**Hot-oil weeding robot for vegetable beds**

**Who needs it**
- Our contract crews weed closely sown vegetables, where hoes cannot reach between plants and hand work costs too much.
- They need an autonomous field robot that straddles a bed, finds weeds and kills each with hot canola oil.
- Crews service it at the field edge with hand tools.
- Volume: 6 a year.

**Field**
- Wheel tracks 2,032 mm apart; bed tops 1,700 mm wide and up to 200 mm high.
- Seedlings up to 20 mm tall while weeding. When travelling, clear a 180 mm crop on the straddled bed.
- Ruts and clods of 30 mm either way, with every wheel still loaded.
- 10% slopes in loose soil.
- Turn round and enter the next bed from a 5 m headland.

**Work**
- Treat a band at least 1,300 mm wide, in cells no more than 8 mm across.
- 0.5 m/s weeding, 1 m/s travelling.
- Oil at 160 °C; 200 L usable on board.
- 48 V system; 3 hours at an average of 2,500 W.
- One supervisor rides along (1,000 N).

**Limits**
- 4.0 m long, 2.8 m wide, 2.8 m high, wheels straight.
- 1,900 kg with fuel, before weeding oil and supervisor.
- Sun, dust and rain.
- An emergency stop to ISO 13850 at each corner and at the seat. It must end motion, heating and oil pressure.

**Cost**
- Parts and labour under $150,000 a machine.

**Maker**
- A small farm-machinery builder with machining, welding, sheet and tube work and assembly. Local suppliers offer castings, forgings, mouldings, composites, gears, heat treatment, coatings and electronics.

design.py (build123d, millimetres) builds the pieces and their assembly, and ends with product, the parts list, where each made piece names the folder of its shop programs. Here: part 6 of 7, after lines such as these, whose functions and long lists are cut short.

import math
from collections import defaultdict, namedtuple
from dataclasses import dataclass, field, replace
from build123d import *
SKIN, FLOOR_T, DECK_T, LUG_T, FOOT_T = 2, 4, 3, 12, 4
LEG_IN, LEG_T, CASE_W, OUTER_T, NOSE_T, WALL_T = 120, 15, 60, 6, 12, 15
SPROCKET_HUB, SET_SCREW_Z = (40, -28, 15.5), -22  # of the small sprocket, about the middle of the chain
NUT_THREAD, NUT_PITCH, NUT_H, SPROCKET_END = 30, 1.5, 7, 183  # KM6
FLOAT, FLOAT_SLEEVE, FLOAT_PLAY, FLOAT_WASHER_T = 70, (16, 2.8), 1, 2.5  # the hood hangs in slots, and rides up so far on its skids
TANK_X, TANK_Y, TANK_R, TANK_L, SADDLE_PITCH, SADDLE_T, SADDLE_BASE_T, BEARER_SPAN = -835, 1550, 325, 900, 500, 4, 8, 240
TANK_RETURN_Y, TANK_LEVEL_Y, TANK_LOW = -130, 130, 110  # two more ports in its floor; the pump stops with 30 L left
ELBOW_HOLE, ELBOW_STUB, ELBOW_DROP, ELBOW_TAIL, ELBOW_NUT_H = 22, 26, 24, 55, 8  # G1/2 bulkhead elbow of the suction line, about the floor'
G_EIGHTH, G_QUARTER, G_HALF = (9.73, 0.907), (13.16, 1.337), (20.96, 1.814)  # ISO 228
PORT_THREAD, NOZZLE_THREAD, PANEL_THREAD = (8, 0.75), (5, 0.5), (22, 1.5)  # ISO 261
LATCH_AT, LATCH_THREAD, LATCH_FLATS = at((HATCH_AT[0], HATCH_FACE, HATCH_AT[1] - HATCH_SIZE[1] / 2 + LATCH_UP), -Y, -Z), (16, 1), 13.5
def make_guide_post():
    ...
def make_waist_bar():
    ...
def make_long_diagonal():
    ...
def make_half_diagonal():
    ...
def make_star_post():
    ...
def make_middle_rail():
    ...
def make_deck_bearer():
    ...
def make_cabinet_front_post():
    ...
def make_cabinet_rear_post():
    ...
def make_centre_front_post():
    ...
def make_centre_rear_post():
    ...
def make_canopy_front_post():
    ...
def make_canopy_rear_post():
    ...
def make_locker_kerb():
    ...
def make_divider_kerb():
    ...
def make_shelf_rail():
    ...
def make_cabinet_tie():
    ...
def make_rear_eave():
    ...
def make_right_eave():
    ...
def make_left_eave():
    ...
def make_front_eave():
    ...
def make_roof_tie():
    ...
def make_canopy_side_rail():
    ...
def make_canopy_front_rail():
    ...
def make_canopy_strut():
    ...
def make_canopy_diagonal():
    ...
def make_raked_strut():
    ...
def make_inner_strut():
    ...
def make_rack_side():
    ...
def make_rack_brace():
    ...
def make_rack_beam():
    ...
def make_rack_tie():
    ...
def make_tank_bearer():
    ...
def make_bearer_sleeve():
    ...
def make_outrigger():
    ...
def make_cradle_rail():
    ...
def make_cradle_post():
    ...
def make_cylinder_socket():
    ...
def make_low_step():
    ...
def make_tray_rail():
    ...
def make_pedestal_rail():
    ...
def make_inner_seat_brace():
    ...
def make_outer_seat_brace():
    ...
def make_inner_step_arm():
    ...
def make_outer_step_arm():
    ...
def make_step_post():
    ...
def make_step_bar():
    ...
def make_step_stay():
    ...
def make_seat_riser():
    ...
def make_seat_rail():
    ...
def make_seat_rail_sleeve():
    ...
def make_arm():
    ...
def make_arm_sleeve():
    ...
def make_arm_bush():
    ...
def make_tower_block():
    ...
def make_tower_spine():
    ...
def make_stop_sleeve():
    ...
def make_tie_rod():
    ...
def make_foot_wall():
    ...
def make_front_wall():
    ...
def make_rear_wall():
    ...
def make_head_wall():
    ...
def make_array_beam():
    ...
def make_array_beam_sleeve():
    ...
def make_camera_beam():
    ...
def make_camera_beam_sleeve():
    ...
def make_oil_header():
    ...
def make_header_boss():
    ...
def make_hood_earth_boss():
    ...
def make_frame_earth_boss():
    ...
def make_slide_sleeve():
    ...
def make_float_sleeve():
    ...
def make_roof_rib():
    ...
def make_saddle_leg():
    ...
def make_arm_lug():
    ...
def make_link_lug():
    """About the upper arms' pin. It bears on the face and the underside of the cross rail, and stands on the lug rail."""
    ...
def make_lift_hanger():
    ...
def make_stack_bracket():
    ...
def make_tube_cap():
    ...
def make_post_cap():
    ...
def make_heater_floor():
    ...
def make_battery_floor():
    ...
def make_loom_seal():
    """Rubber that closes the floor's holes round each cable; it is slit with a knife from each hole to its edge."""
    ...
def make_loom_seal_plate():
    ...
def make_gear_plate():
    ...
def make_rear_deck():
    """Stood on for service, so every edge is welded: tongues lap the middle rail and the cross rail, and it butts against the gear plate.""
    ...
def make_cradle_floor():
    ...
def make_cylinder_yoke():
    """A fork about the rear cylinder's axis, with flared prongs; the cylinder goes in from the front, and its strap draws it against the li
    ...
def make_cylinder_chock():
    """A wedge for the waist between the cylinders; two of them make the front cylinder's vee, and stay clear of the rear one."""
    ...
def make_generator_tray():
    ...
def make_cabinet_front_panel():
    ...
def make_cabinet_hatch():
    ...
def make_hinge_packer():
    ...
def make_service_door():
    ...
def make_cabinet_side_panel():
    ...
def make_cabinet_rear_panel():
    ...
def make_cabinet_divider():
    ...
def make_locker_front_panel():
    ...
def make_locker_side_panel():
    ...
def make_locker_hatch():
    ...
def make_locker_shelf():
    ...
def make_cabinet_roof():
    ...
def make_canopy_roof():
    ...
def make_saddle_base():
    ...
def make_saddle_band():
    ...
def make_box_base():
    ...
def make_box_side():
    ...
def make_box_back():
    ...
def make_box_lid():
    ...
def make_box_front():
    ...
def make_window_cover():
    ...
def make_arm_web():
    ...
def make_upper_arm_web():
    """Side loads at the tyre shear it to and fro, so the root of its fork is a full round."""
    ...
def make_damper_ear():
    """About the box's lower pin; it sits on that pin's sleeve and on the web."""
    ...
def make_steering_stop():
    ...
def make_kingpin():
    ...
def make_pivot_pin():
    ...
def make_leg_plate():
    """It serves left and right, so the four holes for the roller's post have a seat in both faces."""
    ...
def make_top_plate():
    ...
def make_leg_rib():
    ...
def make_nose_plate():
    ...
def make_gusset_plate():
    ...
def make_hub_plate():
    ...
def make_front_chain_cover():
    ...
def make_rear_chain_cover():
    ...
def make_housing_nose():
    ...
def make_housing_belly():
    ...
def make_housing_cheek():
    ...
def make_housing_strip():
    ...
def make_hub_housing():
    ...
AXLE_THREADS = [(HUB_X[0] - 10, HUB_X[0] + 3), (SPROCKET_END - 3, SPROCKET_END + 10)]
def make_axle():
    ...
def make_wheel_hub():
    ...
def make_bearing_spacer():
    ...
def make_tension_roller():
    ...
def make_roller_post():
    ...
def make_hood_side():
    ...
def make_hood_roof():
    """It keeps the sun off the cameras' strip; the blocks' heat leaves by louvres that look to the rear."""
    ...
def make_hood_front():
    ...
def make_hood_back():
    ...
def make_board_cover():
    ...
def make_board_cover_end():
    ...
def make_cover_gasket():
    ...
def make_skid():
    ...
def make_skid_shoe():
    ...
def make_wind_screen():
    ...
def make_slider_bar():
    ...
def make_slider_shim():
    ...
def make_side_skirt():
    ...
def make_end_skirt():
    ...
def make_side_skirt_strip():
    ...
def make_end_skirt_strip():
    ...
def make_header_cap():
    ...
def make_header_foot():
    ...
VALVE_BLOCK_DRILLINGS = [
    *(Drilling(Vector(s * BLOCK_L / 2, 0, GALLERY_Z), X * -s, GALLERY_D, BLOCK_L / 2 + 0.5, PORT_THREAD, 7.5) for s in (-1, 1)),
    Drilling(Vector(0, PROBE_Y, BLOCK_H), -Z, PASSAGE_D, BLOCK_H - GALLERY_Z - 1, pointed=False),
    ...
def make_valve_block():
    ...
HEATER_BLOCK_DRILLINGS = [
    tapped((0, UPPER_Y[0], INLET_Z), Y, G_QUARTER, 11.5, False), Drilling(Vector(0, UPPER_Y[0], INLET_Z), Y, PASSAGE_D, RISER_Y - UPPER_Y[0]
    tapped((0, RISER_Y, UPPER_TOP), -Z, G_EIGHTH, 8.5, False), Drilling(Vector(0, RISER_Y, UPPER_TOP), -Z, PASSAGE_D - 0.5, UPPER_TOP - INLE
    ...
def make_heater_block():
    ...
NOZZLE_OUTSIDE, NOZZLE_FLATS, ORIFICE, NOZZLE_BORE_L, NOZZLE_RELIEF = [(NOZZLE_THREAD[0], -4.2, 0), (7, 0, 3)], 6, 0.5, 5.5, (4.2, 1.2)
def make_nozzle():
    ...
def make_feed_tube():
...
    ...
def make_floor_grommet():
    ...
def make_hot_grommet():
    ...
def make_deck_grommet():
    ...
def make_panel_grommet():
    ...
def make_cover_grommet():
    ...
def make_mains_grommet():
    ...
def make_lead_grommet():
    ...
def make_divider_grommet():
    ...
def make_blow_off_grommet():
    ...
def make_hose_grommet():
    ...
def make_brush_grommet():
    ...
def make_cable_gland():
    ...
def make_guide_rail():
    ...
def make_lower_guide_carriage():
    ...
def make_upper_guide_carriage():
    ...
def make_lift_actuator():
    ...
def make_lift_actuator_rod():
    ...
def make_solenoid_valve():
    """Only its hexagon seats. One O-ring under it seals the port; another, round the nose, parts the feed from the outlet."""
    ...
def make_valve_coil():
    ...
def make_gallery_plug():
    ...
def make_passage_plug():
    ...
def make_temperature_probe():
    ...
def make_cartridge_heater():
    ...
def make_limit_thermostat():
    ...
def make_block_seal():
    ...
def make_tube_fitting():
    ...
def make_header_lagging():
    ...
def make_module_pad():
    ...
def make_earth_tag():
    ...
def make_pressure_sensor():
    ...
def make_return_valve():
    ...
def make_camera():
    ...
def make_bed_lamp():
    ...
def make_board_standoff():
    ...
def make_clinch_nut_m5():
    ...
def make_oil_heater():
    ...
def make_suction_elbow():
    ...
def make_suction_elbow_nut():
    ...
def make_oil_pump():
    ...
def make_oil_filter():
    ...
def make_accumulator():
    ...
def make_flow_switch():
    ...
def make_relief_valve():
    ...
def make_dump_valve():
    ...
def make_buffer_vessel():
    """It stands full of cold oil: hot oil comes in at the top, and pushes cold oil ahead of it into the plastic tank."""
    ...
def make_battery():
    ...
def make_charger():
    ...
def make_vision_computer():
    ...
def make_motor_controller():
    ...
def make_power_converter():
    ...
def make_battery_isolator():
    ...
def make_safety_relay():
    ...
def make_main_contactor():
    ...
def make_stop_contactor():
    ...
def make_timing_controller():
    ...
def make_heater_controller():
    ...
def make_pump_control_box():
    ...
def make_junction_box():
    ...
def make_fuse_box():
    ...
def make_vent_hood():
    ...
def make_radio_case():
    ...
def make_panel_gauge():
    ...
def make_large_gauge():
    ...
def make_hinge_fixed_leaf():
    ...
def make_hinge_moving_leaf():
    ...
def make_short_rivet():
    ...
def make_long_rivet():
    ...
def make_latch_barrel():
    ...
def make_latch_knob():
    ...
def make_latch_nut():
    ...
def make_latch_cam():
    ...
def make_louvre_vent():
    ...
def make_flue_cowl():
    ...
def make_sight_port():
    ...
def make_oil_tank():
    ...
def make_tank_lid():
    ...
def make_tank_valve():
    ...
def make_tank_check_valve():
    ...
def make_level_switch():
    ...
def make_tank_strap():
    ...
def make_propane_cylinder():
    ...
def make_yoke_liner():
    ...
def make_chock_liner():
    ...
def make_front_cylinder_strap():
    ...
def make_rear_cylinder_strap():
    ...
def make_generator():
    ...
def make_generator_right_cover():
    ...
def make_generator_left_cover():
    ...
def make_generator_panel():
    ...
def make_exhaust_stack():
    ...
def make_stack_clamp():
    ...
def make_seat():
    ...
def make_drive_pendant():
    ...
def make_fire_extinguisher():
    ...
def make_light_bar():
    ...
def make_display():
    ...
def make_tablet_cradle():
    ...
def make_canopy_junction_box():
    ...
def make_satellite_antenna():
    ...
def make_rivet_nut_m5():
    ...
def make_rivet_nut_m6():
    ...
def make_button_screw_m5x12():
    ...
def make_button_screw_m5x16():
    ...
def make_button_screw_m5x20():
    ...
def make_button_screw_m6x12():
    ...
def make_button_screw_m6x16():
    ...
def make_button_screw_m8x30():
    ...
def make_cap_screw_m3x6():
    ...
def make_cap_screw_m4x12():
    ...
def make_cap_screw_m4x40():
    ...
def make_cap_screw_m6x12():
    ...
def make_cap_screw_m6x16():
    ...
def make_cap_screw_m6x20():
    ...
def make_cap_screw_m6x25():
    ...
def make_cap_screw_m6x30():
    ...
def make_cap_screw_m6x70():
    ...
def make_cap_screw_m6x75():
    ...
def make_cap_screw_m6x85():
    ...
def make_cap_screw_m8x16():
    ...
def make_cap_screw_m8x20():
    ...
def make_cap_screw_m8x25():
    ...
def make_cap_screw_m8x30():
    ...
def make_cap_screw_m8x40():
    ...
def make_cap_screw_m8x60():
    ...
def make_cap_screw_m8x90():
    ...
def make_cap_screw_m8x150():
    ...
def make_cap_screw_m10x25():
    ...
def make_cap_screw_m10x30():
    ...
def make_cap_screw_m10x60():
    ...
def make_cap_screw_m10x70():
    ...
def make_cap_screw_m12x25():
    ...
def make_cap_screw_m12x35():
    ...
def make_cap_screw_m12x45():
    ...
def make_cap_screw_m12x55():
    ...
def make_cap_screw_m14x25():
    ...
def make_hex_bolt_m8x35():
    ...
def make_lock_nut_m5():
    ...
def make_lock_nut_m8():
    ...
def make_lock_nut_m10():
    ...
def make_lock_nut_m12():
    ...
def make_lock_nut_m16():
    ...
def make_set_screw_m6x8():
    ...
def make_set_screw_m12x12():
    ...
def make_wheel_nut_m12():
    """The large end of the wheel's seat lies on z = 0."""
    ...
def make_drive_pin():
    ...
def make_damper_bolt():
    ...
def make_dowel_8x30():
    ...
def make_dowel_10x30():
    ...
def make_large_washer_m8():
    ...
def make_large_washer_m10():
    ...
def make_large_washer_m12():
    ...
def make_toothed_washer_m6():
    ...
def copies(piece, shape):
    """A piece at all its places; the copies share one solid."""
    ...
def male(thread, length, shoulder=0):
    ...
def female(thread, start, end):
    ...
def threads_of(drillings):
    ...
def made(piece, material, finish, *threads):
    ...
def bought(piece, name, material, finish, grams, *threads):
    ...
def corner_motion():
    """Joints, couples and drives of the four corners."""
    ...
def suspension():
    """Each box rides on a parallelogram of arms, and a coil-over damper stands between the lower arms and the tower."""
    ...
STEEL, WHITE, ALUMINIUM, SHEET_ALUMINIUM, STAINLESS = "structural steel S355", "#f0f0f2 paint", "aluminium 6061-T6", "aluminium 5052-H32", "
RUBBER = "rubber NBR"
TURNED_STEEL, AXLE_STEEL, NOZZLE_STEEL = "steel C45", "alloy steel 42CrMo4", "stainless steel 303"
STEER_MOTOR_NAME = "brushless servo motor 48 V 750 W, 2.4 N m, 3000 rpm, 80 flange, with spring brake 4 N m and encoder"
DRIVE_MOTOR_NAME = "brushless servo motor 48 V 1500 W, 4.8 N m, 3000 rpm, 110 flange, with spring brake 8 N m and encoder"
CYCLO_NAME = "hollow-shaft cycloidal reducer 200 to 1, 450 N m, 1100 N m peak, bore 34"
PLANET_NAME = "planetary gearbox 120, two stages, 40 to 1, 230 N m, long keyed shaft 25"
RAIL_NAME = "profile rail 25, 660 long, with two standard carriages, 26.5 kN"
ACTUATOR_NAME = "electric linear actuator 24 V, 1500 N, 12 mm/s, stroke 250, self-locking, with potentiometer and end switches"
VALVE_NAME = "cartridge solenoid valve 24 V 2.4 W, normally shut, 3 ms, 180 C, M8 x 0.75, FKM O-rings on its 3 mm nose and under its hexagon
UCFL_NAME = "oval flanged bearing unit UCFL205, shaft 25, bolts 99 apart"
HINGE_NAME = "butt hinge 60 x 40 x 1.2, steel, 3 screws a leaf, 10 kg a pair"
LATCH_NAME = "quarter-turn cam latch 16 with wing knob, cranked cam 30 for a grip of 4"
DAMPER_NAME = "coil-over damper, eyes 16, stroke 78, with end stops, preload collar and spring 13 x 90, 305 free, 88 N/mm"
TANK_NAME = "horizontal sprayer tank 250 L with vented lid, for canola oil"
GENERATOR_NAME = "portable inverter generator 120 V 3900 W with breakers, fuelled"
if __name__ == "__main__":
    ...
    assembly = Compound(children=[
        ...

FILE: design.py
        *copies("Guide post", make_guide_post()),  # Guide post
        *copies("Waist bar", make_waist_bar()),  # Waist bar
        *copies("Long diagonal", make_long_diagonal()),  # Long diagonal
        *copies("Half diagonal", make_half_diagonal()),  # Half diagonal
        *copies("Star post", make_star_post()),  # Star post
        *copies("Middle rail", make_middle_rail()),  # Middle rail
        *copies("Deck bearer", make_deck_bearer()),  # Deck bearer
        *copies("Cabinet front post", make_cabinet_front_post()),  # Cabinet front post
        *copies("Cabinet rear post", make_cabinet_rear_post()),  # Cabinet rear post
        *copies("Centre front post", make_centre_front_post()),  # Centre front post
        *copies("Centre rear post", make_centre_rear_post()),  # Centre rear post
        *copies("Canopy front post", make_canopy_front_post()),  # Canopy front post
        *copies("Canopy rear post", make_canopy_rear_post()),  # Canopy rear post
        *copies("Locker kerb", make_locker_kerb()),  # Locker kerb
        *copies("Divider kerb", make_divider_kerb()),  # Divider kerb
        *copies("Shelf rail", make_shelf_rail()),  # Shelf rail
        *copies("Cabinet tie", make_cabinet_tie()),  # Cabinet tie
        *copies("Rear eave", make_rear_eave()),  # Rear eave
        *copies("Right eave", make_right_eave()),  # Right eave
        *copies("Left eave", make_left_eave()),  # Left eave
        *copies("Front eave", make_front_eave()),  # Front eave
        *copies("Roof tie", make_roof_tie()),  # Roof tie
        *copies("Canopy side rail", make_canopy_side_rail()),  # Canopy side rail
        *copies("Canopy front rail", make_canopy_front_rail()),  # Canopy front rail
        *copies("Canopy strut", make_canopy_strut()),  # Canopy strut
        *copies("Canopy diagonal", make_canopy_diagonal()),  # Canopy diagonal
        *copies("Raked strut", make_raked_strut()),  # Raked strut
        *copies("Inner strut", make_inner_strut()),  # Inner strut
        *copies("Rack side", make_rack_side()),  # Rack side
        *copies("Rack brace", make_rack_brace()),  # Rack brace
        *copies("Rack beam", make_rack_beam()),  # Rack beam
        *copies("Rack tie", make_rack_tie()),  # Rack tie
        *copies("Tank bearer", make_tank_bearer()),  # Tank bearer
        *copies("Bearer sleeve", make_bearer_sleeve()),  # Bearer sleeve
        *copies("Outrigger", make_outrigger()),  # Outrigger
        *copies("Cradle rail", make_cradle_rail()),  # Cradle rail
        *copies("Cradle post", make_cradle_post()),  # Cradle post
        *copies("Cylinder socket", make_cylinder_socket()),  # Cylinder socket
        *copies("Low step", make_low_step()),  # Low step
        *copies("Tray rail", make_tray_rail()),  # Tray rail
        *copies("Pedestal rail", make_pedestal_rail()),  # Pedestal rail
        *copies("Inner seat brace", make_inner_seat_brace()),  # Inner seat brace
        *copies("Outer seat brace", make_outer_seat_brace()),  # Outer seat brace
        *copies("Inner step arm", make_inner_step_arm()),  # Inner step arm
        *copies("Outer step arm", make_outer_step_arm()),  # Outer step arm
        *copies("Step post", make_step_post()),  # Step post
        *copies("Step bar", make_step_bar()),  # Step bar
        *copies("Step stay", make_step_stay()),  # Step stay
        *copies("Seat riser", make_seat_riser()),  # Seat riser
        *copies("Seat rail", make_seat_rail()),  # Seat rail
        *copies("Seat rail sleeve", make_seat_rail_sleeve()),  # Seat rail sleeve
        *copies("Arm", make_arm()),  # Arm
        *copies("Arm sleeve", make_arm_sleeve()),  # Arm sleeve
        *copies("Arm bush", make_arm_bush()),  # Arm bush
        *copies("Tower block", make_tower_block()),  # Tower block
        *copies("Tower spine", make_tower_spine()),  # Tower spine
        *copies("Stop sleeve", make_stop_sleeve()),  # Stop sleeve
        *copies("Tie rod", make_tie_rod()),  # Tie rod
        *copies("Foot wall", make_foot_wall()),  # Foot wall
        *copies("Front wall", make_front_wall()),  # Front wall
        *copies("Rear wall", make_rear_wall()),  # Rear wall
        *copies("Head wall", make_head_wall()),  # Head wall
        *copies("Array beam", make_array_beam()),  # Array beam
        *copies("Array beam sleeve", make_array_beam_sleeve()),  # Array beam sleeve
        *copies("Camera beam", make_camera_beam()),  # Camera beam
        *copies("Camera beam sleeve", make_camera_beam_sleeve()),  # Camera beam sleeve
        *copies("Oil header", make_oil_header()),  # Oil header
        *copies("Header boss", make_header_boss()),  # Header boss
        *copies("Hood earth boss", make_hood_earth_boss()),  # Hood earth boss
        *copies("Frame earth boss", make_frame_earth_boss()),  # Frame earth boss
        *copies("Slide sleeve", make_slide_sleeve()),  # Slide sleeve
        *copies("Float sleeve", make_float_sleeve()),  # Float sleeve
        *copies("Roof rib", make_roof_rib()),  # Roof rib
        *copies("Saddle leg", make_saddle_leg()),  # Saddle leg
        *copies("Arm lug", make_arm_lug()),  # Arm lug
        *copies("Link lug", make_link_lug()),  # Link lug
        *copies("Lift hanger", make_lift_hanger()),  # Lift hanger
        *copies("Stack bracket", make_stack_bracket()),  # Stack bracket
        *copies("Tube cap", make_tube_cap()),  # Tube cap
        *copies("Post cap", make_post_cap()),  # Post cap
        *copies("Heater floor", make_heater_floor()),  # Heater floor
        *copies("Battery floor", make_battery_floor()),  # Battery floor
        *copies("Loom seal", make_loom_seal()),  # Loom seal
        *copies("Loom seal plate", make_loom_seal_plate()),  # Loom seal plate
        *copies("Gear plate", make_gear_plate()),  # Gear plate
        *copies("Rear deck", make_rear_deck()),  # Rear deck
        *copies("Cradle floor", make_cradle_floor()),  # Cradle floor
        *copies("Cylinder yoke", make_cylinder_yoke()),  # Cylinder yoke
        *copies("Cylinder chock", make_cylinder_chock()),  # Cylinder chock
        *copies("Generator tray", make_generator_tray()),  # Generator tray
        *copies("Cabinet front panel", make_cabinet_front_panel()),  # Cabinet front panel
        *copies("Cabinet hatch", make_cabinet_hatch()),  # Cabinet hatch
        *copies("Hinge packer", make_hinge_packer()),  # Hinge packer
        *copies("Service door", make_service_door()),  # Service door
        *copies("Cabinet side panel", make_cabinet_side_panel()),  # Cabinet side panel
        *copies("Cabinet rear panel", make_cabinet_rear_panel()),  # Cabinet rear panel
        *copies("Cabinet divider", make_cabinet_divider()),  # Cabinet divider
        *copies("Locker front panel", make_locker_front_panel()),  # Locker front panel
        *copies("Locker side panel", make_locker_side_panel()),  # Locker side panel
        *copies("Locker hatch", make_locker_hatch()),  # Locker hatch
        *copies("Locker shelf", make_locker_shelf()),  # Locker shelf
        *copies("Cabinet roof", make_cabinet_roof()),  # Cabinet roof

        *copies("Canopy roof", make_canopy_roof()),  # Canopy roof
        *copies("Saddle base", make_saddle_base()),  # Saddle base
        *copies("Saddle band", make_saddle_band()),  # Saddle band
        *copies("Box base", make_box_base()),  # Box base
        *copies("Box side", make_box_side()),  # Box side
        *copies("Box back", make_box_back()),  # Box back
        *copies("Box lid", make_box_lid()),  # Box lid
        *copies("Box front", make_box_front()),  # Box front
        *copies("Window cover", make_window_cover()),  # Window cover
        *copies("Arm web", make_arm_web()),  # Arm web
        *copies("Upper arm web", make_upper_arm_web()),  # Upper arm web
        *copies("Damper ear", make_damper_ear()),  # Damper ear
        *copies("Steering stop", make_steering_stop()),  # Steering stop
        *copies("Kingpin", make_kingpin()),  # Kingpin
        *copies("Pivot pin", make_pivot_pin()),  # Pivot pin
        *copies("Leg plate", make_leg_plate()),  # Leg plate
        *copies("Top plate", make_top_plate()),  # Top plate
        *copies("Leg rib", make_leg_rib()),  # Leg rib
        *copies("Nose plate", make_nose_plate()),  # Nose plate
        *copies("Gusset plate", make_gusset_plate()),  # Gusset plate
        *copies("Hub plate", make_hub_plate()),  # Hub plate
        *copies("Front chain cover", make_front_chain_cover()),  # Front chain cover
        *copies("Rear chain cover", make_rear_chain_cover()),  # Rear chain cover
        *copies("Housing nose", make_housing_nose()),  # Housing nose
        *copies("Housing belly", make_housing_belly()),  # Housing belly
        *copies("Housing cheek", make_housing_cheek()),  # Housing cheek
        *copies("Housing strip", make_housing_strip()),  # Housing strip
        *copies("Hub housing", make_hub_housing()),  # Hub housing
        *copies("Axle", make_axle()),  # Axle
        *copies("Wheel hub", make_wheel_hub()),  # Wheel hub
        *copies("Bearing spacer", make_bearing_spacer()),  # Bearing spacer
        *copies("Tension roller", make_tension_roller()),  # Tension roller
        *copies("Roller post", make_roller_post()),  # Roller post
        *copies("Hood side", make_hood_side()),  # Hood side
        *copies("Hood roof", make_hood_roof()),  # Hood roof
        *copies("Hood front", make_hood_front()),  # Hood front
        *copies("Hood back", make_hood_back()),  # Hood back
        *copies("Board cover", make_board_cover()),  # Board cover
        *copies("Board cover end", make_board_cover_end()),  # Board cover end
        *copies("Cover gasket", make_cover_gasket()),  # Cover gasket
        *copies("Skid", make_skid()),  # Skid
        *copies("Skid shoe", make_skid_shoe()),  # Skid shoe
        *copies("Wind screen", make_wind_screen()),  # Wind screen
        *copies("Slider bar", make_slider_bar()),  # Slider bar
        *copies("Slider shim", make_slider_shim()),  # Slider shim
        *copies("Side skirt", make_side_skirt()),  # Side skirt
        *copies("End skirt", make_end_skirt()),  # End skirt
        *copies("Side skirt strip", make_side_skirt_strip()),  # Side skirt strip
        *copies("End skirt strip", make_end_skirt_strip()),  # End skirt strip
        *copies("Header cap", make_header_cap()),  # Header cap
        *copies("Header foot", make_header_foot()),  # Header foot
        *copies("Valve block", make_valve_block()),  # Valve block
        *copies("Heater block", make_heater_block()),  # Heater block
        *copies("Nozzle", make_nozzle()),  # Nozzle
        *copies("Feed tube", make_feed_tube()),  # Feed tube
        *copies("Valve driver board", make_valve_driver_board()),  # Valve driver board
        *copies("Steering motor stator", make_steering_motor_stator()),  # Steering motor stator
        *copies("Steering motor rotor", make_steering_motor_rotor()),  # Steering motor rotor
        *copies("Steering motor brake", make_steering_motor_brake()),  # Steering motor brake
        *copies("Steering motor encoder", make_steering_motor_encoder()),  # Steering motor encoder
        *copies("Drive motor stator", make_drive_motor_stator()),  # Drive motor stator
        *copies("Drive motor rotor", make_drive_motor_rotor()),  # Drive motor rotor
        *copies("Drive motor brake", make_drive_motor_brake()),  # Drive motor brake
        *copies("Drive motor encoder", make_drive_motor_encoder()),  # Drive motor encoder
        *copies("Steering reducer case", make_steering_reducer_case()),  # Steering reducer case
        *copies("Steering reducer output", make_steering_reducer_output()),  # Steering reducer output
        *copies("Steering reducer input", make_steering_reducer_input()),  # Steering reducer input
        *copies("Steering encoder", make_steering_encoder()),  # Steering encoder
        *copies("Steering encoder hub", make_steering_encoder_hub()),  # Steering encoder hub
        *copies("Slewing bearing outer ring", make_slewing_bearing_outer_ring()),  # Slewing bearing outer ring
        *copies("Slewing bearing inner ring", make_slewing_bearing_inner_ring()),  # Slewing bearing inner ring
        *copies("Dust ring", make_dust_ring()),  # Dust ring
        *copies("Drive reducer case", make_drive_reducer_case()),  # Drive reducer case
        *copies("Drive reducer output", make_drive_reducer_output()),  # Drive reducer output
        *copies("Drive reducer input", make_drive_reducer_input()),  # Drive reducer input
        *copies("Drive sprocket", make_drive_sprocket()),  # Drive sprocket
        *copies("Wheel sprocket", make_wheel_sprocket()),  # Wheel sprocket
        *copies("Drive chain", make_drive_chain()),  # Drive chain
        *copies("Taper bearing cup", make_taper_bearing_cup()),  # Taper bearing cup
        *copies("Taper bearing cone", make_taper_bearing_cone()),  # Taper bearing cone
        *copies("Shaft seal", make_shaft_seal()),  # Shaft seal
        *copies("Roller bush", make_roller_bush()),  # Roller bush
        *copies("Seal ring", make_seal_ring()),  # Seal ring
        *copies("Grease nipple", make_grease_nipple()),  # Grease nipple
        *copies("Case spacer", make_case_spacer()),  # Case spacer
        *copies("Axle nut", make_axle_nut()),  # Axle nut
        *copies("Flange bearing housing", make_flange_bearing_housing()),  # Flange bearing housing
        *copies("Flange bearing outer ring", make_flange_bearing_outer_ring()),  # Flange bearing outer ring
        *copies("Flange bearing inner ring", make_flange_bearing_inner_ring()),  # Flange bearing inner ring
        *copies("Wheel encoder", make_wheel_encoder()),  # Wheel encoder
        *copies("Wheel encoder hub", make_wheel_encoder_hub()),  # Wheel encoder hub
        *copies("Wheel rim", make_wheel_rim()),  # Wheel rim
        *copies("Tyre", make_tyre()),  # Tyre
        *copies("Damper body", make_damper_body()),  # Damper body
        *copies("Damper rod", make_damper_rod()),  # Damper rod
        *copies("Suspension spring", make_suspension_spring()),  # Suspension spring
        *copies("Pivot bush", make_pivot_bush()),  # Pivot bush
        *copies("Hoist ring", make_hoist_ring()),  # Hoist ring
        *copies("Lashing ring", make_lashing_ring()),  # Lashing ring
        *copies("Stop button", make_stop_button()),  # Stop button
        *copies("Bulkhead plug", make_bulkhead_plug()),  # Bulkhead plug
        *copies("Signal plug", make_signal_plug()),  # Signal plug
        *copies("Plug cap", make_plug_cap()),  # Plug cap
        *copies("Panel nut", make_panel_nut()),  # Panel nut
        *copies("Floor grommet", make_floor_grommet()),  # Floor grommet
        *copies("Suction elbow", make_suction_elbow()),  # Suction elbow
        *copies("Suction elbow nut", make_suction_elbow_nut()),  # Suction elbow nut
        *copies("Hot grommet", make_hot_grommet()),  # Hot grommet
        *copies("Deck grommet", make_deck_grommet()),  # Deck grommet
        *copies("Panel grommet", make_panel_grommet()),  # Panel grommet
        *copies("Cover grommet", make_cover_grommet()),  # Cover grommet
        *copies("Mains grommet", make_mains_grommet()),  # Mains grommet
        *copies("Lead grommet", make_lead_grommet()),  # Lead grommet
        *copies("Divider grommet", make_divider_grommet()),  # Divider grommet
        *copies("Blow off grommet", make_blow_off_grommet()),  # Blow off grommet
        *copies("Hose grommet", make_hose_grommet()),  # Hose grommet
        *copies("Brush grommet", make_brush_grommet()),  # Brush grommet
        *copies("Cable gland", make_cable_gland()),  # Cable gland
        *copies("Guide rail", make_guide_rail()),  # Guide rail
        *copies("Lower guide carriage", make_lower_guide_carriage()),  # Lower guide carriage
        *copies("Upper guide carriage", make_upper_guide_carriage()),  # Upper guide carriage
        *copies("Lift actuator", make_lift_actuator()),  # Lift actuator
        *copies("Lift actuator rod", make_lift_actuator_rod()),  # Lift actuator rod
        *copies("Solenoid valve", make_solenoid_valve()),  # Solenoid valve
        *copies("Valve coil", make_valve_coil()),  # Valve coil
        *copies("Gallery plug", make_gallery_plug()),  # Gallery plug
        *copies("Passage plug", make_passage_plug()),  # Passage plug
        *copies("Temperature probe", make_temperature_probe()),  # Temperature probe
        *copies("Cartridge heater", make_cartridge_heater()),  # Cartridge heater
        *copies("Limit thermostat", make_limit_thermostat()),  # Limit thermostat
        *copies("Block seal", make_block_seal()),  # Block seal
        *copies("Tube fitting", make_tube_fitting()),  # Tube fitting
        *copies("Header lagging", make_header_lagging()),  # Header lagging
        *copies("Module pad", make_module_pad()),  # Module pad
        *copies("Earth tag", make_earth_tag()),  # Earth tag
        *copies("Pressure sensor", make_pressure_sensor()),  # Pressure sensor
        *copies("Return valve", make_return_valve()),  # Return valve
        *copies("Camera", make_camera()),  # Camera
        *copies("Bed lamp", make_bed_lamp()),  # Bed lamp
        *copies("Board standoff", make_board_standoff()),  # Board standoff
        *copies("Clinch nut M5", make_clinch_nut_m5()),  # Clinch nut M5
        *copies("Oil heater", make_oil_heater()),  # Oil heater
        *copies("Oil pump", make_oil_pump()),  # Oil pump
        *copies("Oil filter", make_oil_filter()),  # Oil filter
        *copies("Accumulator", make_accumulator()),  # Accumulator
        *copies("Flow switch", make_flow_switch()),  # Flow switch
        *copies("Relief valve", make_relief_valve()),  # Relief valve
        *copies("Dump valve", make_dump_valve()),  # Dump valve
        *copies("Buffer vessel", make_buffer_vessel()),  # Buffer vessel
        *copies("Battery", make_battery()),  # Battery
        *copies("Charger", make_charger()),  # Charger
        *copies("Vision computer", make_vision_computer()),  # Vision computer
        *copies("Motor controller", make_motor_controller()),  # Motor controller
        *copies("Power converter", make_power_converter()),  # Power converter
        *copies("Battery isolator", make_battery_isolator()),  # Battery isolator
        *copies("Safety relay", make_safety_relay()),  # Safety relay
        *copies("Main contactor", make_main_contactor()),  # Main contactor
        *copies("Stop contactor", make_stop_contactor()),  # Stop contactor
        *copies("Timing controller", make_timing_controller()),  # Timing controller
        *copies("Heater controller", make_heater_controller()),  # Heater controller
        *copies("Pump control box", make_pump_control_box()),  # Pump control box
        *copies("Junction box", make_junction_box()),  # Junction box
        *copies("Fuse box", make_fuse_box()),  # Fuse box
        *copies("Vent hood", make_vent_hood()),  # Vent hood
        *copies("Radio case", make_radio_case()),  # Radio case
        *copies("Panel gauge", make_panel_gauge()),  # Panel gauge
        *copies("Large gauge", make_large_gauge()),  # Large gauge
        *copies("Hinge fixed leaf", make_hinge_fixed_leaf()),  # Hinge fixed leaf
        *copies("Hinge moving leaf", make_hinge_moving_leaf()),  # Hinge moving leaf
        *copies("Short rivet", make_short_rivet()),  # Short rivet
        *copies("Long rivet", make_long_rivet()),  # Long rivet
        *copies("Latch barrel", make_latch_barrel()),  # Latch barrel
        *copies("Latch knob", make_latch_knob()),  # Latch knob
        *copies("Latch nut", make_latch_nut()),  # Latch nut
        *copies("Latch cam", make_latch_cam()),  # Latch cam
        *copies("Louvre vent", make_louvre_vent()),  # Louvre vent
        *copies("Flue cowl", make_flue_cowl()),  # Flue cowl
        *copies("Sight port", make_sight_port()),  # Sight port
        *copies("Oil tank", make_oil_tank()),  # Oil tank
        *copies("Tank lid", make_tank_lid()),  # Tank lid
        *copies("Tank valve", make_tank_valve()),  # Tank valve
        *copies("Tank check valve", make_tank_check_valve()),  # Tank check valve
        *copies("Level switch", make_level_switch()),  # Level switch
        *copies("Tank strap", make_tank_strap()),  # Tank strap
        *copies("Propane cylinder", make_propane_cylinder()),  # Propane cylinder
        *copies("Yoke liner", make_yoke_liner()),  # Yoke liner
        *copies("Chock liner", make_chock_liner()),  # Chock liner
        *copies("Front cylinder strap", make_front_cylinder_strap()),  # Front cylinder strap
        *copies("Rear cylinder strap", make_rear_cylinder_strap()),  # Rear cylinder strap
        *copies("Generator", make_generator()),  # Generator
        *copies("Generator right cover", make_generator_right_cover()),  # Generator right cover
        *copies("Generator left cover", make_generator_left_cover()),  # Generator left cover
        *copies("Generator panel", make_generator_panel()),  # Generator panel
        *copies("Exhaust stack", make_exhaust_stack()),  # Exhaust stack
        *copies("Stack clamp", make_stack_clamp()),  # Stack clamp
        *copies("Seat", make_seat()),  # Seat
        *copies("Drive pendant", make_drive_pendant()),  # Drive pendant
        *copies("Fire extinguisher", make_fire_extinguisher()),  # Fire extinguisher
        *copies("Light bar", make_light_bar()),  # Light bar
        *copies("Display", make_display()),  # Display
        *copies("Tablet cradle", make_tablet_cradle()),  # Tablet cradle
        *copies("Canopy junction box", make_canopy_junction_box()),  # Canopy junction box
        *copies("Satellite antenna", make_satellite_antenna()),  # Satellite antenna
        *copies("Rivet nut M5", make_rivet_nut_m5()),  # Rivet nut M5
        *copies("Rivet nut M6", make_rivet_nut_m6()),  # Rivet nut M6
        *copies("Button screw M5x12", make_button_screw_m5x12()),  # Button screw M5x12
        *copies("Button screw M5x16", make_button_screw_m5x16()),  # Button screw M5x16
        *copies("Button screw M5x20", make_button_screw_m5x20()),  # Button screw M5x20
        *copies("Button screw M6x12", make_button_screw_m6x12()),  # Button screw M6x12
        *copies("Button screw M6x16", make_button_screw_m6x16()),  # Button screw M6x16
        *copies("Button screw M8x30", make_button_screw_m8x30()),  # Button screw M8x30
        *copies("Cap screw M3x6", make_cap_screw_m3x6()),  # Cap screw M3x6
        *copies("Cap screw M4x12", make_cap_screw_m4x12()),  # Cap screw M4x12
        *copies("Cap screw M4x40", make_cap_screw_m4x40()),  # Cap screw M4x40
        *copies("Cap screw M6x12", make_cap_screw_m6x12()),  # Cap screw M6x12
        *copies("Cap screw M6x16", make_cap_screw_m6x16()),  # Cap screw M6x16
        *copies("Cap screw M6x20", make_cap_screw_m6x20()),  # Cap screw M6x20
        *copies("Cap screw M6x25", make_cap_screw_m6x25()),  # Cap screw M6x25
        *copies("Cap screw M6x30", make_cap_screw_m6x30()),  # Cap screw M6x30
        *copies("Cap screw M6x70", make_cap_screw_m6x70()),  # Cap screw M6x70
        *copies("Cap screw M6x75", make_cap_screw_m6x75()),  # Cap screw M6x75
        *copies("Cap screw M6x85", make_cap_screw_m6x85()),  # Cap screw M6x85
        *copies("Cap screw M8x16", make_cap_screw_m8x16()),  # Cap screw M8x16
        *copies("Cap screw M8x20", make_cap_screw_m8x20()),  # Cap screw M8x20
        *copies("Cap screw M8x25", make_cap_screw_m8x25()),  # Cap screw M8x25
        *copies("Cap screw M8x30", make_cap_screw_m8x30()),  # Cap screw M8x30
        *copies("Cap screw M8x40", make_cap_screw_m8x40()),  # Cap screw M8x40
        *copies("Cap screw M8x60", make_cap_screw_m8x60()),  # Cap screw M8x60
        *copies("Cap screw M8x90", make_cap_screw_m8x90()),  # Cap screw M8x90
        *copies("Cap screw M8x150", make_cap_screw_m8x150()),  # Cap screw M8x150
        *copies("Cap screw M10x25", make_cap_screw_m10x25()),  # Cap screw M10x25
        *copies("Cap screw M10x30", make_cap_screw_m10x30()),  # Cap screw M10x30
        *copies("Cap screw M10x60", make_cap_screw_m10x60()),  # Cap screw M10x60
        *copies("Cap screw M10x70", make_cap_screw_m10x70()),  # Cap screw M10x70
        *copies("Cap screw M12x25", make_cap_screw_m12x25()),  # Cap screw M12x25
        *copies("Cap screw M12x35", make_cap_screw_m12x35()),  # Cap screw M12x35
        *copies("Cap screw M12x45", make_cap_screw_m12x45()),  # Cap screw M12x45
        *copies("Cap screw M12x55", make_cap_screw_m12x55()),  # Cap screw M12x55
        *copies("Cap screw M14x25", make_cap_screw_m14x25()),  # Cap screw M14x25
        *copies("Hex bolt M8x35", make_hex_bolt_m8x35()),  # Hex bolt M8x35
        *copies("Lock nut M5", make_lock_nut_m5()),  # Lock nut M5
        *copies("Lock nut M8", make_lock_nut_m8()),  # Lock nut M8
        *copies("Lock nut M10", make_lock_nut_m10()),  # Lock nut M10
        *copies("Lock nut M12", make_lock_nut_m12()),  # Lock nut M12
        *copies("Lock nut M16", make_lock_nut_m16()),  # Lock nut M16
        *copies("Set screw M6x8", make_set_screw_m6x8()),  # Set screw M6x8
        *copies("Set screw M12x12", make_set_screw_m12x12()),  # Set screw M12x12
        *copies("Wheel nut M12", make_wheel_nut_m12()),  # Wheel nut M12
        *copies("Drive pin", make_drive_pin()),  # Drive pin
        *copies("Damper bolt", make_damper_bolt()),  # Damper bolt
        *copies("Dowel 8x30", make_dowel_8x30()),  # Dowel 8x30
        *copies("Dowel 10x30", make_dowel_10x30()),  # Dowel 10x30
        *copies("Large washer M8", make_large_washer_m8()),  # Large washer M8
        *copies("Large washer M10", make_large_washer_m10()),  # Large washer M10
        *copies("Large washer M12", make_large_washer_m12()),  # Large washer M12
        *copies("Toothed washer M6", make_toothed_washer_m6()),  # Toothed washer M6
    ])

    corner_joints, corner_couples, corner_drives, corner_joins = corner_motion()
    suspension_joints, linkages = suspension()
    linkages["stops"] += [{"joint": "hood float", "at": end, "between": ["Hood side-1", "Float sleeve-1"]} for end in (0, FLOAT)]
    product = {
        "name": "Autonomous hot-oil weeding field robot",
        "yearly": 6,
        "pieces": {
            **made("Corner post", STEEL, WHITE),
            **made("Sill", STEEL, WHITE),
            **made("Mid post", STEEL, WHITE),
            **made("Lug rail", STEEL, WHITE),
            **made("Arm post", STEEL, WHITE),
            **made("Cross rail", STEEL, WHITE),
            **made("Upper brace", STEEL, WHITE),
            **made("Lower brace", STEEL, WHITE),
            **made("Knee brace", STEEL, WHITE),
            **made("Side rail", STEEL, WHITE),
            **made("Locker side rail", STEEL, WHITE),
            **made("Guide post", STEEL, WHITE),
            **made("Waist bar", STEEL, WHITE),
            **made("Long diagonal", STEEL, WHITE),
            **made("Half diagonal", STEEL, WHITE),
            **made("Star post", STEEL, WHITE),
            **made("Middle rail", STEEL, WHITE),
            **made("Deck bearer", STEEL, WHITE),
            **made("Cabinet front post", STEEL, WHITE),
            **made("Cabinet rear post", STEEL, WHITE),
            **made("Centre front post", STEEL, WHITE),
            **made("Centre rear post", STEEL, WHITE),
            **made("Canopy front post", STEEL, WHITE),
            **made("Canopy rear post", STEEL, WHITE),
            **made("Locker kerb", STEEL, WHITE),
            **made("Divider kerb", STEEL, WHITE),
            **made("Shelf rail", STEEL, WHITE),
            **made("Cabinet tie", STEEL, WHITE),
            **made("Rear eave", STEEL, WHITE),
            **made("Right eave", STEEL, WHITE),
            **made("Left eave", STEEL, WHITE),
            **made("Front eave", STEEL, WHITE),
            **made("Roof tie", STEEL, WHITE),
            **made("Canopy side rail", STEEL, WHITE),
            **made("Canopy front rail", STEEL, WHITE),
            **made("Canopy strut", STEEL, WHITE),
            **made("Canopy diagonal", STEEL, WHITE),
            **made("Raked strut", STEEL, WHITE),
            **made("Inner strut", STEEL, WHITE),
            **made("Rack side", STEEL, WHITE),
            **made("Rack brace", STEEL, WHITE),
            **made("Rack beam", STEEL, WHITE),
            **made("Rack tie", STEEL, WHITE),
            **made("Tank bearer", STEEL, WHITE),
            **made("Bearer sleeve", STEEL, WHITE),
            **made("Outrigger", STEEL, WHITE),
            **made("Cradle rail", STEEL, WHITE),
            **made("Cradle post", STEEL, WHITE),
            **made("Cylinder socket", STEEL, WHITE),
            **made("Low step", STEEL, WHITE),
            **made("Tray rail", STEEL, WHITE),
            **made("Pedestal rail", STEEL, WHITE),
            **made("Inner seat brace", STEEL, WHITE),
            **made("Outer seat brace", STEEL, WHITE),
            **made("Inner step arm", STEEL, WHITE),
            **made("Outer step arm", STEEL, WHITE),
            **made("Step post", STEEL, WHITE),
            **made("Step bar", STEEL, WHITE),
            **made("Step stay", STEEL, WHITE),
            **made("Seat riser", STEEL, WHITE),
            **made("Seat rail", STEEL, WHITE),
            **made("Seat rail sleeve", STEEL, WHITE),
            **made("Arm", STEEL, WHITE),
            **made("Arm sleeve", STEEL, WHITE),
            **made("Arm bush", STEEL, WHITE),
            **made("Tower block", STEEL, WHITE),
            **made("Tower spine", STEEL, WHITE),
            **made("Stop sleeve", STAINLESS, "stainless steel"),
            **made("Tie rod", ALUMINIUM, "aluminium"),
            **made("Foot wall", ALUMINIUM, "aluminium"),
            **made("Front wall", ALUMINIUM, "aluminium"),
            **made("Rear wall", ALUMINIUM, "aluminium"),
            **made("Head wall", ALUMINIUM, "aluminium"),
            **made("Array beam", ALUMINIUM, "aluminium"),
            **made("Array beam sleeve", ALUMINIUM, "aluminium"),
            **made("Camera beam", ALUMINIUM, "aluminium"),
            **made("Camera beam sleeve", ALUMINIUM, "aluminium"),
            **made("Oil header", STAINLESS, "stainless steel"),
            **made("Header boss", STAINLESS, "stainless steel"),
            **made("Hood earth boss", ALUMINIUM, "aluminium"),
            **made("Frame earth boss", STAINLESS, "stainless steel"),
            **made("Slide sleeve", STAINLESS, "stainless steel"),
            **made("Float sleeve", STAINLESS, "stainless steel"),
            **made("Roof rib", ALUMINIUM, "aluminium"),
            **made("Saddle leg", STEEL, "#55585c paint"),
            **made("Arm lug", STEEL, WHITE),
            **made("Link lug", STEEL, WHITE),
            **made("Lift hanger", STEEL, WHITE),
            **made("Stack bracket", STEEL, WHITE),
            **made("Tube cap", STEEL, WHITE),
            **made("Post cap", STEEL, WHITE),
            **made("Heater floor", STEEL, WHITE),
            **made("Battery floor", STEEL, WHITE),
            **made("Loom seal", RUBBER, "#2e2f31 rubber"),
            **made("Loom seal plate", STAINLESS, "stainless steel"),
            **made("Gear plate", STEEL, WHITE),
            **made("Rear deck", STEEL, WHITE),
            **made("Cradle floor", STEEL, WHITE),
            **made("Cylinder yoke", STEEL, WHITE),
            **made("Cylinder chock", STEEL, WHITE),
            **made("Generator tray", STEEL, WHITE),
            **made("Cabinet front panel", SHEET_ALUMINIUM, "#dfe1e6 paint"),
            **made("Cabinet hatch", SHEET_ALUMINIUM, "#dfe1e6 paint"),
            **made("Hinge packer", SHEET_ALUMINIUM, "#dfe1e6 paint"),
            **made("Service door", SHEET_ALUMINIUM, "#dfe1e6 paint"),
            **made("Cabinet side panel", SHEET_ALUMINIUM, "aluminium"),
            **made("Cabinet rear panel", SHEET_ALUMINIUM, "#dfe1e6 paint"),
            **made("Cabinet divider", SHEET_ALUMINIUM, "#dfe1e6 paint"),
            **made("Locker front panel", SHEET_ALUMINIUM, "#dfe1e6 paint"),
            **made("Locker side panel", SHEET_ALUMINIUM, "#dfe1e6 paint"),
            **made("Locker hatch", SHEET_ALUMINIUM, "#dfe1e6 paint"),
            **made("Locker shelf", STEEL, WHITE),
            **made("Cabinet roof", SHEET_ALUMINIUM, "#dfe1e6 paint"),
            **made("Canopy roof", SHEET_ALUMINIUM, "#dfe1e6 paint"),
            **made("Saddle base", STEEL, "#55585c paint"),
            **made("Saddle band", STEEL, "#55585c paint"),
            **made("Box base", ALUMINIUM, "aluminium"),
            **made("Box side", ALUMINIUM, "aluminium"),
            **made("Box back", ALUMINIUM, "aluminium"),
            **made("Box lid", ALUMINIUM, "aluminium"),
            **made("Box front", STAINLESS, "stainless steel"),
            **made("Window cover", STAINLESS, "stainless steel"),
            **made("Arm web", STEEL, WHITE),
            **made("Upper arm web", STEEL, WHITE),
            **made("Damper ear", STEEL, WHITE),
            **made("Steering stop", STEEL, "black paint"),
            **made("Kingpin", TURNED_STEEL, "black paint"),
            **made("Pivot pin", STAINLESS, "stainless steel"),
            **made("Leg plate", ALUMINIUM, "aluminium"),
            **made("Top plate", ALUMINIUM, "aluminium"),
            **made("Leg rib", ALUMINIUM, "aluminium"),
            **made("Nose plate", ALUMINIUM, "aluminium"),
            **made("Gusset plate", ALUMINIUM, "aluminium"),
            **made("Hub plate", ALUMINIUM, "aluminium"),
            **made("Front chain cover", STAINLESS, "stainless steel"),
            **made("Rear chain cover", STAINLESS, "stainless steel"),
            **made("Housing nose", SHEET_ALUMINIUM, "aluminium"),
            **made("Housing belly", SHEET_ALUMINIUM, "aluminium"),
            **made("Housing cheek", SHEET_ALUMINIUM, "aluminium"),
            **made("Housing strip", SHEET_ALUMINIUM, "aluminium"),
            **made("Hub housing", TURNED_STEEL, "black paint"),
            **made("Axle", AXLE_STEEL, "blackened steel", *({**female((NUT_THREAD, NUT_PITCH), (0, 0, a), (0, 0, b)), "male": True} for a, b in AXLE_THREADS)),
            **made("Wheel hub", TURNED_STEEL, "black paint"),
            **made("Bearing spacer", TURNED_STEEL, "blackened steel"),
            **made("Tension roller", AXLE_STEEL, "blackened steel"),
            **made("Roller post", NOZZLE_STEEL, "stainless steel"),
            **made("Hood side", SHEET_ALUMINIUM, "aluminium"),
            **made("Hood roof", SHEET_ALUMINIUM, "aluminium"),
            **made("Hood front", SHEET_ALUMINIUM, "aluminium"),
            **made("Hood back", SHEET_ALUMINIUM, "aluminium"),
            **made("Board cover", SHEET_ALUMINIUM, "aluminium"),
            **made("Board cover end", SHEET_ALUMINIUM, "aluminium"),
            **made("Cover gasket", RUBBER, "#2e2f31 rubber"),
            **made("Skid", ALUMINIUM, "aluminium"),
            **made("Skid shoe", SHEET_ALUMINIUM, "aluminium"),
            **made("Wind screen", SHEET_ALUMINIUM, "aluminium"),
            **made("Slider bar", ALUMINIUM, "aluminium"),
            **made("Slider shim", SHEET_ALUMINIUM, "aluminium"),
            **made("Side skirt", RUBBER, "#2e2f31 rubber"),
            **made("End skirt", RUBBER, "#2e2f31 rubber"),
            **made("Side skirt strip", SHEET_ALUMINIUM, "aluminium"),
            **made("End skirt strip", SHEET_ALUMINIUM, "aluminium"),
            **made("Header cap", STAINLESS, "stainless steel"),
            **made("Header foot", STAINLESS, "stainless steel"),
            **made("Valve block", ALUMINIUM, "aluminium", *threads_of(VALVE_BLOCK_DRILLINGS)),
            **made("Heater block", ALUMINIUM, "aluminium", *threads_of(HEATER_BLOCK_DRILLINGS)),
            **made("Nozzle", NOZZLE_STEEL, "stainless steel", male(NOZZLE_THREAD, -NOZZLE_OUTSIDE[0][1])),
            **made("Feed tube", STAINLESS, "stainless steel"),
            **made("Valve driver board", "FR4", "green"),
            **bought("Steering motor stator", STEER_MOTOR_NAME, "aluminium, steel and copper", "black paint", 1900),
            **bought("Steering motor rotor", STEER_MOTOR_NAME, "steel", "steel", 850),
            **bought("Steering motor brake", STEER_MOTOR_NAME, "steel", "zinc steel", 650),
            **bought("Steering motor encoder", STEER_MOTOR_NAME, "PA6", "black plastic", 90),
            **bought("Drive motor stator", DRIVE_MOTOR_NAME, "aluminium, steel and copper", "black paint", 4300),
            **bought("Drive motor rotor", DRIVE_MOTOR_NAME, "steel", "steel", 2100),
            **bought("Drive motor brake", DRIVE_MOTOR_NAME, "steel", "zinc steel", 1400),
            **bought("Drive motor encoder", DRIVE_MOTOR_NAME, "PA6", "black plastic", 150),
            **bought("Steering reducer case", CYCLO_NAME, "ductile iron", "grey paint", 6200),
            **bought("Steering reducer output", CYCLO_NAME, "steel", "steel", 4900),
            **bought("Steering reducer input", CYCLO_NAME, "steel", "steel", 170),
            **bought("Steering encoder", "absolute hollow-shaft encoder 17 bit, bore 40, CANopen, 24 V", "aluminium", "blue paint", 160),
            **bought("Steering encoder hub", "absolute hollow-shaft encoder 17 bit, bore 40, CANopen, 24 V", "stainless steel", "steel", 90),
            **bought("Slewing bearing outer ring", "bolted crossed roller bearing 90 x 210 x 25, static 76.8 kN", "bearing steel", "blackened steel", 3041),
            **bought("Slewing bearing inner ring", "bolted crossed roller bearing 90 x 210 x 25, static 76.8 kN", "bearing steel", "ground steel", 1859),
            **bought("Dust ring", "V-ring dust seal for a 210 seat, 32 wide, NBR", "rubber NBR", "black rubber", 240),
            **bought("Drive reducer case", PLANET_NAME, "steel and aluminium", "grey paint", 4200),
            **bought("Drive reducer output", PLANET_NAME, "steel", "steel", 2600),
            **bought("Drive reducer input", PLANET_NAME, "steel", "steel", 200),
            **bought("Drive sprocket", "sprocket 12B-2, 10 teeth, bore 25, keyway 8, hardened teeth", "steel C45", "steel", 520, female((6, 1), (-SPROCKET_HUB[0] / 2, 0, SET_SCREW_Z), (-12, 0, SET_SCREW_Z))),
            **bought("Wheel sprocket", "sprocket 12B-2, 25 teeth, hexagon bore 32, hardened teeth", "steel C45", "steel", 2950),
            **bought("Drive chain", "duplex drive chain ISO 606 12B-2, 70 links, closed by a connecting link", "steel", "grey steel", 3200),

            **bought("Taper bearing cup", "taper roller bearing 32008, 40 x 68 x 19", "bearing steel 100Cr6", "ground steel", 89),
            **bought("Taper bearing cone", "taper roller bearing 32008, 40 x 68 x 19", "bearing steel 100Cr6", "ground steel", 181),
            **bought("Shaft seal", "rotary shaft seal 50 x 72 x 8, type AS, nbr", "rubber NBR", "black rubber", 37),
            **bought("Roller bush", "wrapped composite bush 30 x 34 x 20", "steel", "tin", 30),
            **bought("Seal ring", "hardened and ground inner ring IR 40 x 50 x 20", "bearing steel 100Cr6", "ground steel", 110),
            **bought("Grease nipple", "grease nipple M6, straight, DIN 71412", "steel", "zinc steel", 3, male((6, 1), 5)),
            **bought("Case spacer", "male-female hexagon standoff M6 x 60 + 10, 10 across flats, brass", "brass", "nickel", 43.8, male((6, 1), 8.5, 1.5), female((6, 1), (0, 0, CASE_W), (0, 0, CASE_W - 12))),
            **bought("Axle nut", "self-locking slotted shaft nut KM6, M30 x 1.5", "steel", "blackened steel", 45, female((NUT_THREAD, NUT_PITCH), (0, 0, 0), (0, 0, NUT_H))),
            **bought("Flange bearing housing", UCFL_NAME, "cast iron", "#24343a paint", 430),
            **bought("Flange bearing outer ring", UCFL_NAME, "bearing steel 100Cr6 with rubber seals", "blackened steel", 105),
            **bought("Flange bearing inner ring", UCFL_NAME, "bearing steel 100Cr6", "blackened steel", 86),
            **bought("Wheel encoder", "bearingless magnetic ring encoder 4096 lines, bore 12, 24 V, in a sealed die-cast box", "aluminium", "aluminium", 380),
            **bought("Wheel encoder hub", "bearingless magnetic ring encoder 4096 lines, bore 12, 24 V, in a sealed die-cast box", "stainless steel", "steel", 50),
            **bought("Wheel rim", "steel wheel 16 x 6, 5 on 139.7, centre bore 80, with valve", "steel", "#e4e2d6 paint", 9500),
            **bought("Tyre", "pneumatic lug tyre 7.00-16 R-1, 6 ply, 750 x 190, 690 kg", "rubber", "#2b2e31 rubber", 15500),
            **bought("Damper body", DAMPER_NAME, "steel and aluminium", "#2a3f7a paint", 1700),
            **bought("Damper rod", DAMPER_NAME, "steel", "chrome", 900),
            **bought("Suspension spring", DAMPER_NAME, "spring steel", "#2a3f7a paint", 2200),
            **bought("Pivot bush", "flanged plain bush 20 x 23 x 21.5, flange 30, plastic", "PA6-GF30", "dark grey plastic", 3.8),
            **bought("Hoist ring", "swivel hoist ring M16 with long bolt, 1500 kg", "steel", "blackened steel", 520, male((16, 2), 36)),
            **bought("Lashing ring", "lashing D-ring on a two-bolt plate, 800 daN", "steel", "zinc steel", 220),
            **bought("Stop button", "emergency stop button 22 mm, two NC contacts 24 V, IP67", "PA6", "#c0281e plastic", 45, male(PANEL_THREAD, 14)),
            **bought("Bulkhead plug", "keyed bulkhead socket with angled plug, 60 V 70 A, IP67", "PA6", "black plastic", 90, male(PANEL_THREAD, 18)),
            **bought("Signal plug", "keyed four-pin bulkhead socket with angled plug, 24 V, IP67", "PA6", "black plastic", 30, male(PANEL_THREAD, 14)),
            **bought("Plug cap", "sealing cap on a cord, for the bulkhead socket", "PA6", "black plastic", 6),
            **bought("Panel nut", "panel lock nut M22 x 1.5", "PA6", "black plastic", 3, female(PANEL_THREAD, (0, 0, 0), (0, 0, 6))),
            **bought("Floor grommet", "open grommet, groove 60 x 4, bore 52", "rubber NBR", "black rubber", 11),
            **bought("Suction elbow", "bulkhead elbow G1/2 with 16 hose tail", "stainless steel", "steel", 150, male(G_HALF, ELBOW_STUB)),
            **bought("Suction elbow nut", "bulkhead lock nut G1/2", "stainless steel", "steel", 18, female(G_HALF, (0, 0, 0), (0, 0, ELBOW_NUT_H))),
            **bought("Hot grommet", "open grommet, groove 70 x 4, bore 62, silicone, 200 C", "silicone", "#a5482e rubber", 13),
            **bought("Deck grommet", "open grommet, groove 40 x 3, bore 32", "rubber NBR", "black rubber", 7),
            **bought("Panel grommet", "open grommet, groove 40 x 2, bore 32", "rubber NBR", "black rubber", 6),
            **bought("Cover grommet", "split sealing grommet, groove 34 x 2, for a cable of 6, IP65", "rubber NBR", "black rubber", 8),
            **bought("Mains grommet", "split sealing grommet, groove 40 x 2, for a cable of 15, IP65", "rubber NBR", "black rubber", 10),
            **bought("Lead grommet", "split sealing grommet, groove 40 x 2, for cables of 12, 9 and 5, IP65", "rubber NBR", "black rubber", 10),
            **bought("Divider grommet", "split sealing grommet, groove 40 x 2, for cables of 7 and 5, IP65", "rubber NBR", "black rubber", 11),
            **bought("Blow off grommet", "split grommet, groove 48 x 2, for two hoses of 16, silicone, 200 C", "silicone", "#a5482e rubber", 12),
            **bought("Hose grommet", "split grommet, groove 70 x 2, bores 29 and 25, silicone, 200 C", "silicone", "#a5482e rubber", 22),
            **bought("Brush grommet", "round brush grommet, groove 48 x 2, bore 38", "rubber NBR", "black rubber", 10),
            **bought("Cable gland", "cable gland M12 x 1.5, IP68", "PA6", "black plastic", 6, male((12, 1.5), 6)),
            **bought("Guide rail", RAIL_NAME, "bearing steel", "ground steel", 2100),
            **bought("Lower guide carriage", RAIL_NAME, "bearing steel", "ground steel", 510),
            **bought("Upper guide carriage", RAIL_NAME, "bearing steel", "ground steel", 510),
            **bought("Lift actuator", ACTUATOR_NAME, "aluminium and steel", "black paint", 1900),
            **bought("Lift actuator rod", ACTUATOR_NAME, "stainless steel", "chrome", 600),
            **bought("Solenoid valve", VALVE_NAME, "stainless steel", "steel", 9, male(PORT_THREAD, 4.3), male((6, 0.5), 7, -27)),
            **bought("Valve coil", VALVE_NAME, "copper and steel", "#55575a plastic", 33, female((6, 0.5), (0, 0, 21), (0, 0, 25))),
            **bought("Gallery plug", "sealing screw plug M8 x 0.75, precoated", "stainless steel", "steel", 2, male(PORT_THREAD, 6)),
            **bought("Passage plug", "socket pipe plug G1/8, precoated", "stainless steel", "steel", 4, male(G_EIGHTH, 7)),
            **bought("Temperature probe", "Pt100 temperature probe 4 x 62, G1/8", "stainless steel", "steel", 35, male(G_EIGHTH, 7)),
            **bought("Cartridge heater", "cartridge heater 9.5 x 100, 120 V 250 W, with a mounting tab", "stainless steel", "steel", 40),
            **bought("Limit thermostat", "ceramic bimetal cut-out 170 C, hand reset, 250 V 10 A, M4 stud, potted leads", "brass and ceramic", "white plastic", 12, male((4, 0.7), 6)),
            **bought("Block seal", "ORING 9x1.5", "rubber FKM", "black rubber", 0.1),
            **bought("Tube fitting", "compression fitting, 9.5 tube to G1/4, with captive FKM seal", "stainless steel", "steel", 48, male(G_QUARTER, 9)),
            **bought("Header lagging", "woven glass-fibre lagging band 50 x 2, 550 C", "fabric", "#d9d6cc fabric", 900),
            **bought("Module pad", "thermal break washer for M8, 24 x 8.5 x 10, glass-cloth laminate, 250 C", "FR4", "brown plastic", 7.5),
            **bought("Earth tag", "bare nickel ring terminal for M6, 2.5 mm2, 340 C", "nickel", "tin", 1),
            **bought("Pressure sensor", "oil pressure sensor 10 bar, 200 C, G1/4, 24 V", "stainless steel", "steel", 120, male(G_QUARTER, 9)),
            **bought("Return valve", "in-line back-pressure valve 4 bar, 200 C, G1/4", "stainless steel", "steel", 110, male(G_QUARTER, 9)),
            **bought("Camera", "global-shutter colour camera with C-mount lens in a sealed housing, PoE 5 W", "aluminium and glass", "black paint", 450),
            **bought("Bed lamp", "strobed LED bar 1500, 24 V 60 W, IP67", "aluminium", "aluminium", 2200),
            "Board standoff": {"bought": "STANDOFF M3x10"},
            "Clinch nut M5": {"bought": "CLINCH M5"},
            **bought("Oil heater", "propane-fired oil heater 12 kW, 24 V controls, with gas valve, flame guard, interlock input, thermostat and hand-reset 170 C cut-out", "stainless steel", "stainless steel", 125000),
            **bought("Oil pump", "hot-oil gear pump 4 L/min, 200 C, with strainer, inlet check valve, return port and 5 bar relief valve, motor 24 V 250 W", "cast iron and steel", "blue paint", 14000),
            **bought("Oil filter", "hot oil filter 25 micron, 200 C, 10 bar", "stainless steel", "stainless steel", 6500),
            **bought("Accumulator", "bellows accumulator 4 L, 200 C, 10 bar, precharged to 2 bar", "stainless steel", "stainless steel", 11000),
            **bought("Flow switch", "in-line flow switch G1/2, closes above 2 L/min, 200 C, 10 bar, contact 24 V", "stainless steel", "stainless steel", 380, male(G_HALF, 12)),
            **bought("Relief valve", "angle safety relief valve 6 bar, G1/2, 200 C, sealed setting", "stainless steel", "stainless steel", 560, male(G_HALF, 12)),
            **bought("Dump valve", "solenoid dump valve 24 V 8 W, normally open, G1/4, Kv 0.6, 200 C, 10 bar", "stainless steel", "stainless steel", 420, male(G_QUARTER, 9)),
            **bought("Buffer vessel", "blow-down buffer vessel 6 L, 200 C, 10 bar, with drain plug", "stainless steel", "stainless steel", 4200),
            **bought("Battery", "LiFePO4 battery 48 V 200 Ah with protection board (BMS), thermistor, 250 A fuse and a charge socket fused 40 A", "steel case", "dark grey paint", 88000),
            **bought("Charger", "battery charger 120 V to 48 V, 1500 W", "aluminium", "aluminium", 6500),
            **bought("Vision computer", "rugged GPU computer with four PoE ports, 24 V 150 W", "aluminium", "black paint", 5500),
            **bought("Motor controller", "brushless servo controller 48 V, 40 A, 100 A peak, CANopen, brake output, safe torque off", "aluminium", "black paint", 800),
            **bought("Power converter", "DC converter 48 V to 24 V, 1500 W, fused outputs", "aluminium", "aluminium", 2400),
            **bought("Battery isolator", "lockable battery isolator switch 48 V 300 A", "PA6", "#c0281e plastic", 400),
            **bought("Safety relay", "two-channel safety relay 24 V with five stop inputs, radio stop input, contactor feedback and seven outputs", "PA6", "yellow plastic", 650),
            **bought("Main contactor", "contactor 48 V 300 A with timed precharge (10 ohm, 50 W, 0.6 s) and fused bus bars, coil 24 V", "PA6", "black plastic", 1100),
            **bought("Stop contactor", "redundant safety contactor, two in series, three poles 24 V 40 A, with mirror contacts, coils 24 V", "PA6", "yellow plastic", 1100),
            **bought("Timing controller", "real-time controller with CAN, encoder inputs and two lift drivers on a supply input of their own, 24 V 10 W", "aluminium", "aluminium", 700),
            **bought("Heater controller", "eight-zone temperature controller 120 V with earth-leakage breaker, fuses and limit cut-out", "steel", "grey paint", 2200),
            **bought("Pump control box", "pump starter with overload relay and auxiliary contact in a steel enclosure, 24 V, IP66", "steel", "white paint", 9000),
            **bought("Junction box", "die-cast junction box with terminals, IP66", "aluminium", "light grey paint", 600),
            **bought("Fuse box", "sealed 12-way blade fuse box 24 V with terminals, fuses 8 x 5 A, 2 x 4 A and 1 A, IP66", "aluminium", "light grey paint", 750),
            **bought("Vent hood", "roof filter fan 24 V 20 W with rain hood", "ASA", "black plastic", 2600),
            **bought("Radio case", "RTK satellite receiver, tilt sensor and radio in a sealed case, 24 V 12 W", "PP", "black plastic", 3800),
            **bought("Panel gauge", "panel gauge 63 with capillary and rear clamp, for oil pressure, oil temperature or gas", "stainless steel", "chrome", 160),
            **bought("Large gauge", "panel thermometer 80 with capillary and rear clamp, for the oil", "stainless steel", "chrome", 210),
            **bought("Hinge fixed leaf", HINGE_NAME, "zinc steel", "#dfe1e6 paint", 16.9),
            **bought("Hinge moving leaf", HINGE_NAME, "zinc steel", "#dfe1e6 paint", 12.6),
            "Short rivet": {"bought": "blind rivet 3.2 x 6, dome, aluminium, set in a stack of 3.2", "material": "aluminium AlMg3.5", "finish": "aluminium", "grams": 0.3, "set": True},
            "Long rivet": {"bought": "blind rivet 3.2 x 10, dome, aluminium, set in a stack of 5.2", "material": "aluminium AlMg3.5", "finish": "aluminium", "grams": 0.5, "set": True},
            **bought("Latch barrel", LATCH_NAME, "zinc die-cast", "chrome", 9, male(LATCH_THREAD, 10)),
            **bought("Latch knob", LATCH_NAME, "zinc die-cast", "black paint", 14),
            **bought("Latch nut", LATCH_NAME, "zinc steel", "zinc steel", 2.2, female(LATCH_THREAD, (0, 0, -SKIN), (0, 0, -SKIN - 2.5))),
            **bought("Latch cam", LATCH_NAME, "zinc steel", "zinc steel", 9),
            **bought("Louvre vent", "weather louvre 400 x 200 with insect mesh", "aluminium", "aluminium", 420),
            **bought("Flue cowl", "low rain cowl with flashing plate, for a 100 flue", "stainless steel", "stainless steel", 900),
            **bought("Sight port", "sight glass 52 with rear clamp", "stainless steel and glass", "chrome", 130),
            **bought("Oil tank", TANK_NAME, "HDPE", "#ecd9bc plastic", 12500, female((33.25, 2.309), (0, 0, -TANK_R - 8), (0, 0, -TANK_R + 12)),
                     *(female(G_HALF, (0, y, -TANK_R - 8), (0, y, -TANK_R + 12)) for y in (TANK_RETURN_Y, TANK_LEVEL_Y))),
            **bought("Tank lid", TANK_NAME, "PP", "#3a3640 plastic", 350),
            **bought("Tank valve", "shut-off ball valve G1 with strainer and hose tail", "PP", "black plastic", 420, male((33.25, 2.309), 16)),
            **bought("Tank check valve", "check valve G1/2, opens at 0.1 bar, with hose tail", "stainless steel", "stainless steel", 170, male(G_HALF, 14)),
            **bought("Level switch", "upright float switch G1/2, opens at low level, contact 24 V", "PP", "black plastic", 40, male(G_HALF, 14)),
            **bought("Tank strap", "webbing ratchet band 35 x 1700 with eyelets", "fabric", "#6d6862 fabric", 260),
            **bought("Propane cylinder", "propane cylinder 60 lb with valve and regulator, full", "steel", "#e6e7ea paint", 49000),
            **bought("Yoke liner", "rubber U-section edging for 8 plate, back 4, 500 long", "rubber EPDM", "black rubber", 42),
            **bought("Chock liner", "rubber U-section edging for 8 plate, back 4, 46 long", "rubber EPDM", "black rubber", 4),
            **bought("Front cylinder strap", "webbing ratchet band 35 x 1550 with eyelets", "fabric", "black fabric", 240),
            **bought("Rear cylinder strap", "webbing ratchet band 35 x 950 with eyelets", "fabric", "black fabric", 200),
            **bought("Generator", GENERATOR_NAME, "plastics and steel", "#2c2e33 plastic", 52000),
            **bought("Generator right cover", GENERATOR_NAME, "PP", "#d2552c plastic", 700),
            **bought("Generator left cover", GENERATOR_NAME, "PP", "#d2552c plastic", 700),
            **bought("Generator panel", GENERATOR_NAME, "PP", "#55565a plastic", 900),
            **bought("Exhaust stack", "curved exhaust stack 76 (3 in) x 580, inlet 50", "steel", "black paint", 1900),
            **bought("Stack clamp", "exhaust U-bolt clamp M8 for 76 pipe", "steel", "zinc steel", 110, *({"male": True, "d": 8, "pitch": 1.25, "from": [30, y, 0], "to": [62, y, 0]} for y in (-42, 42))),
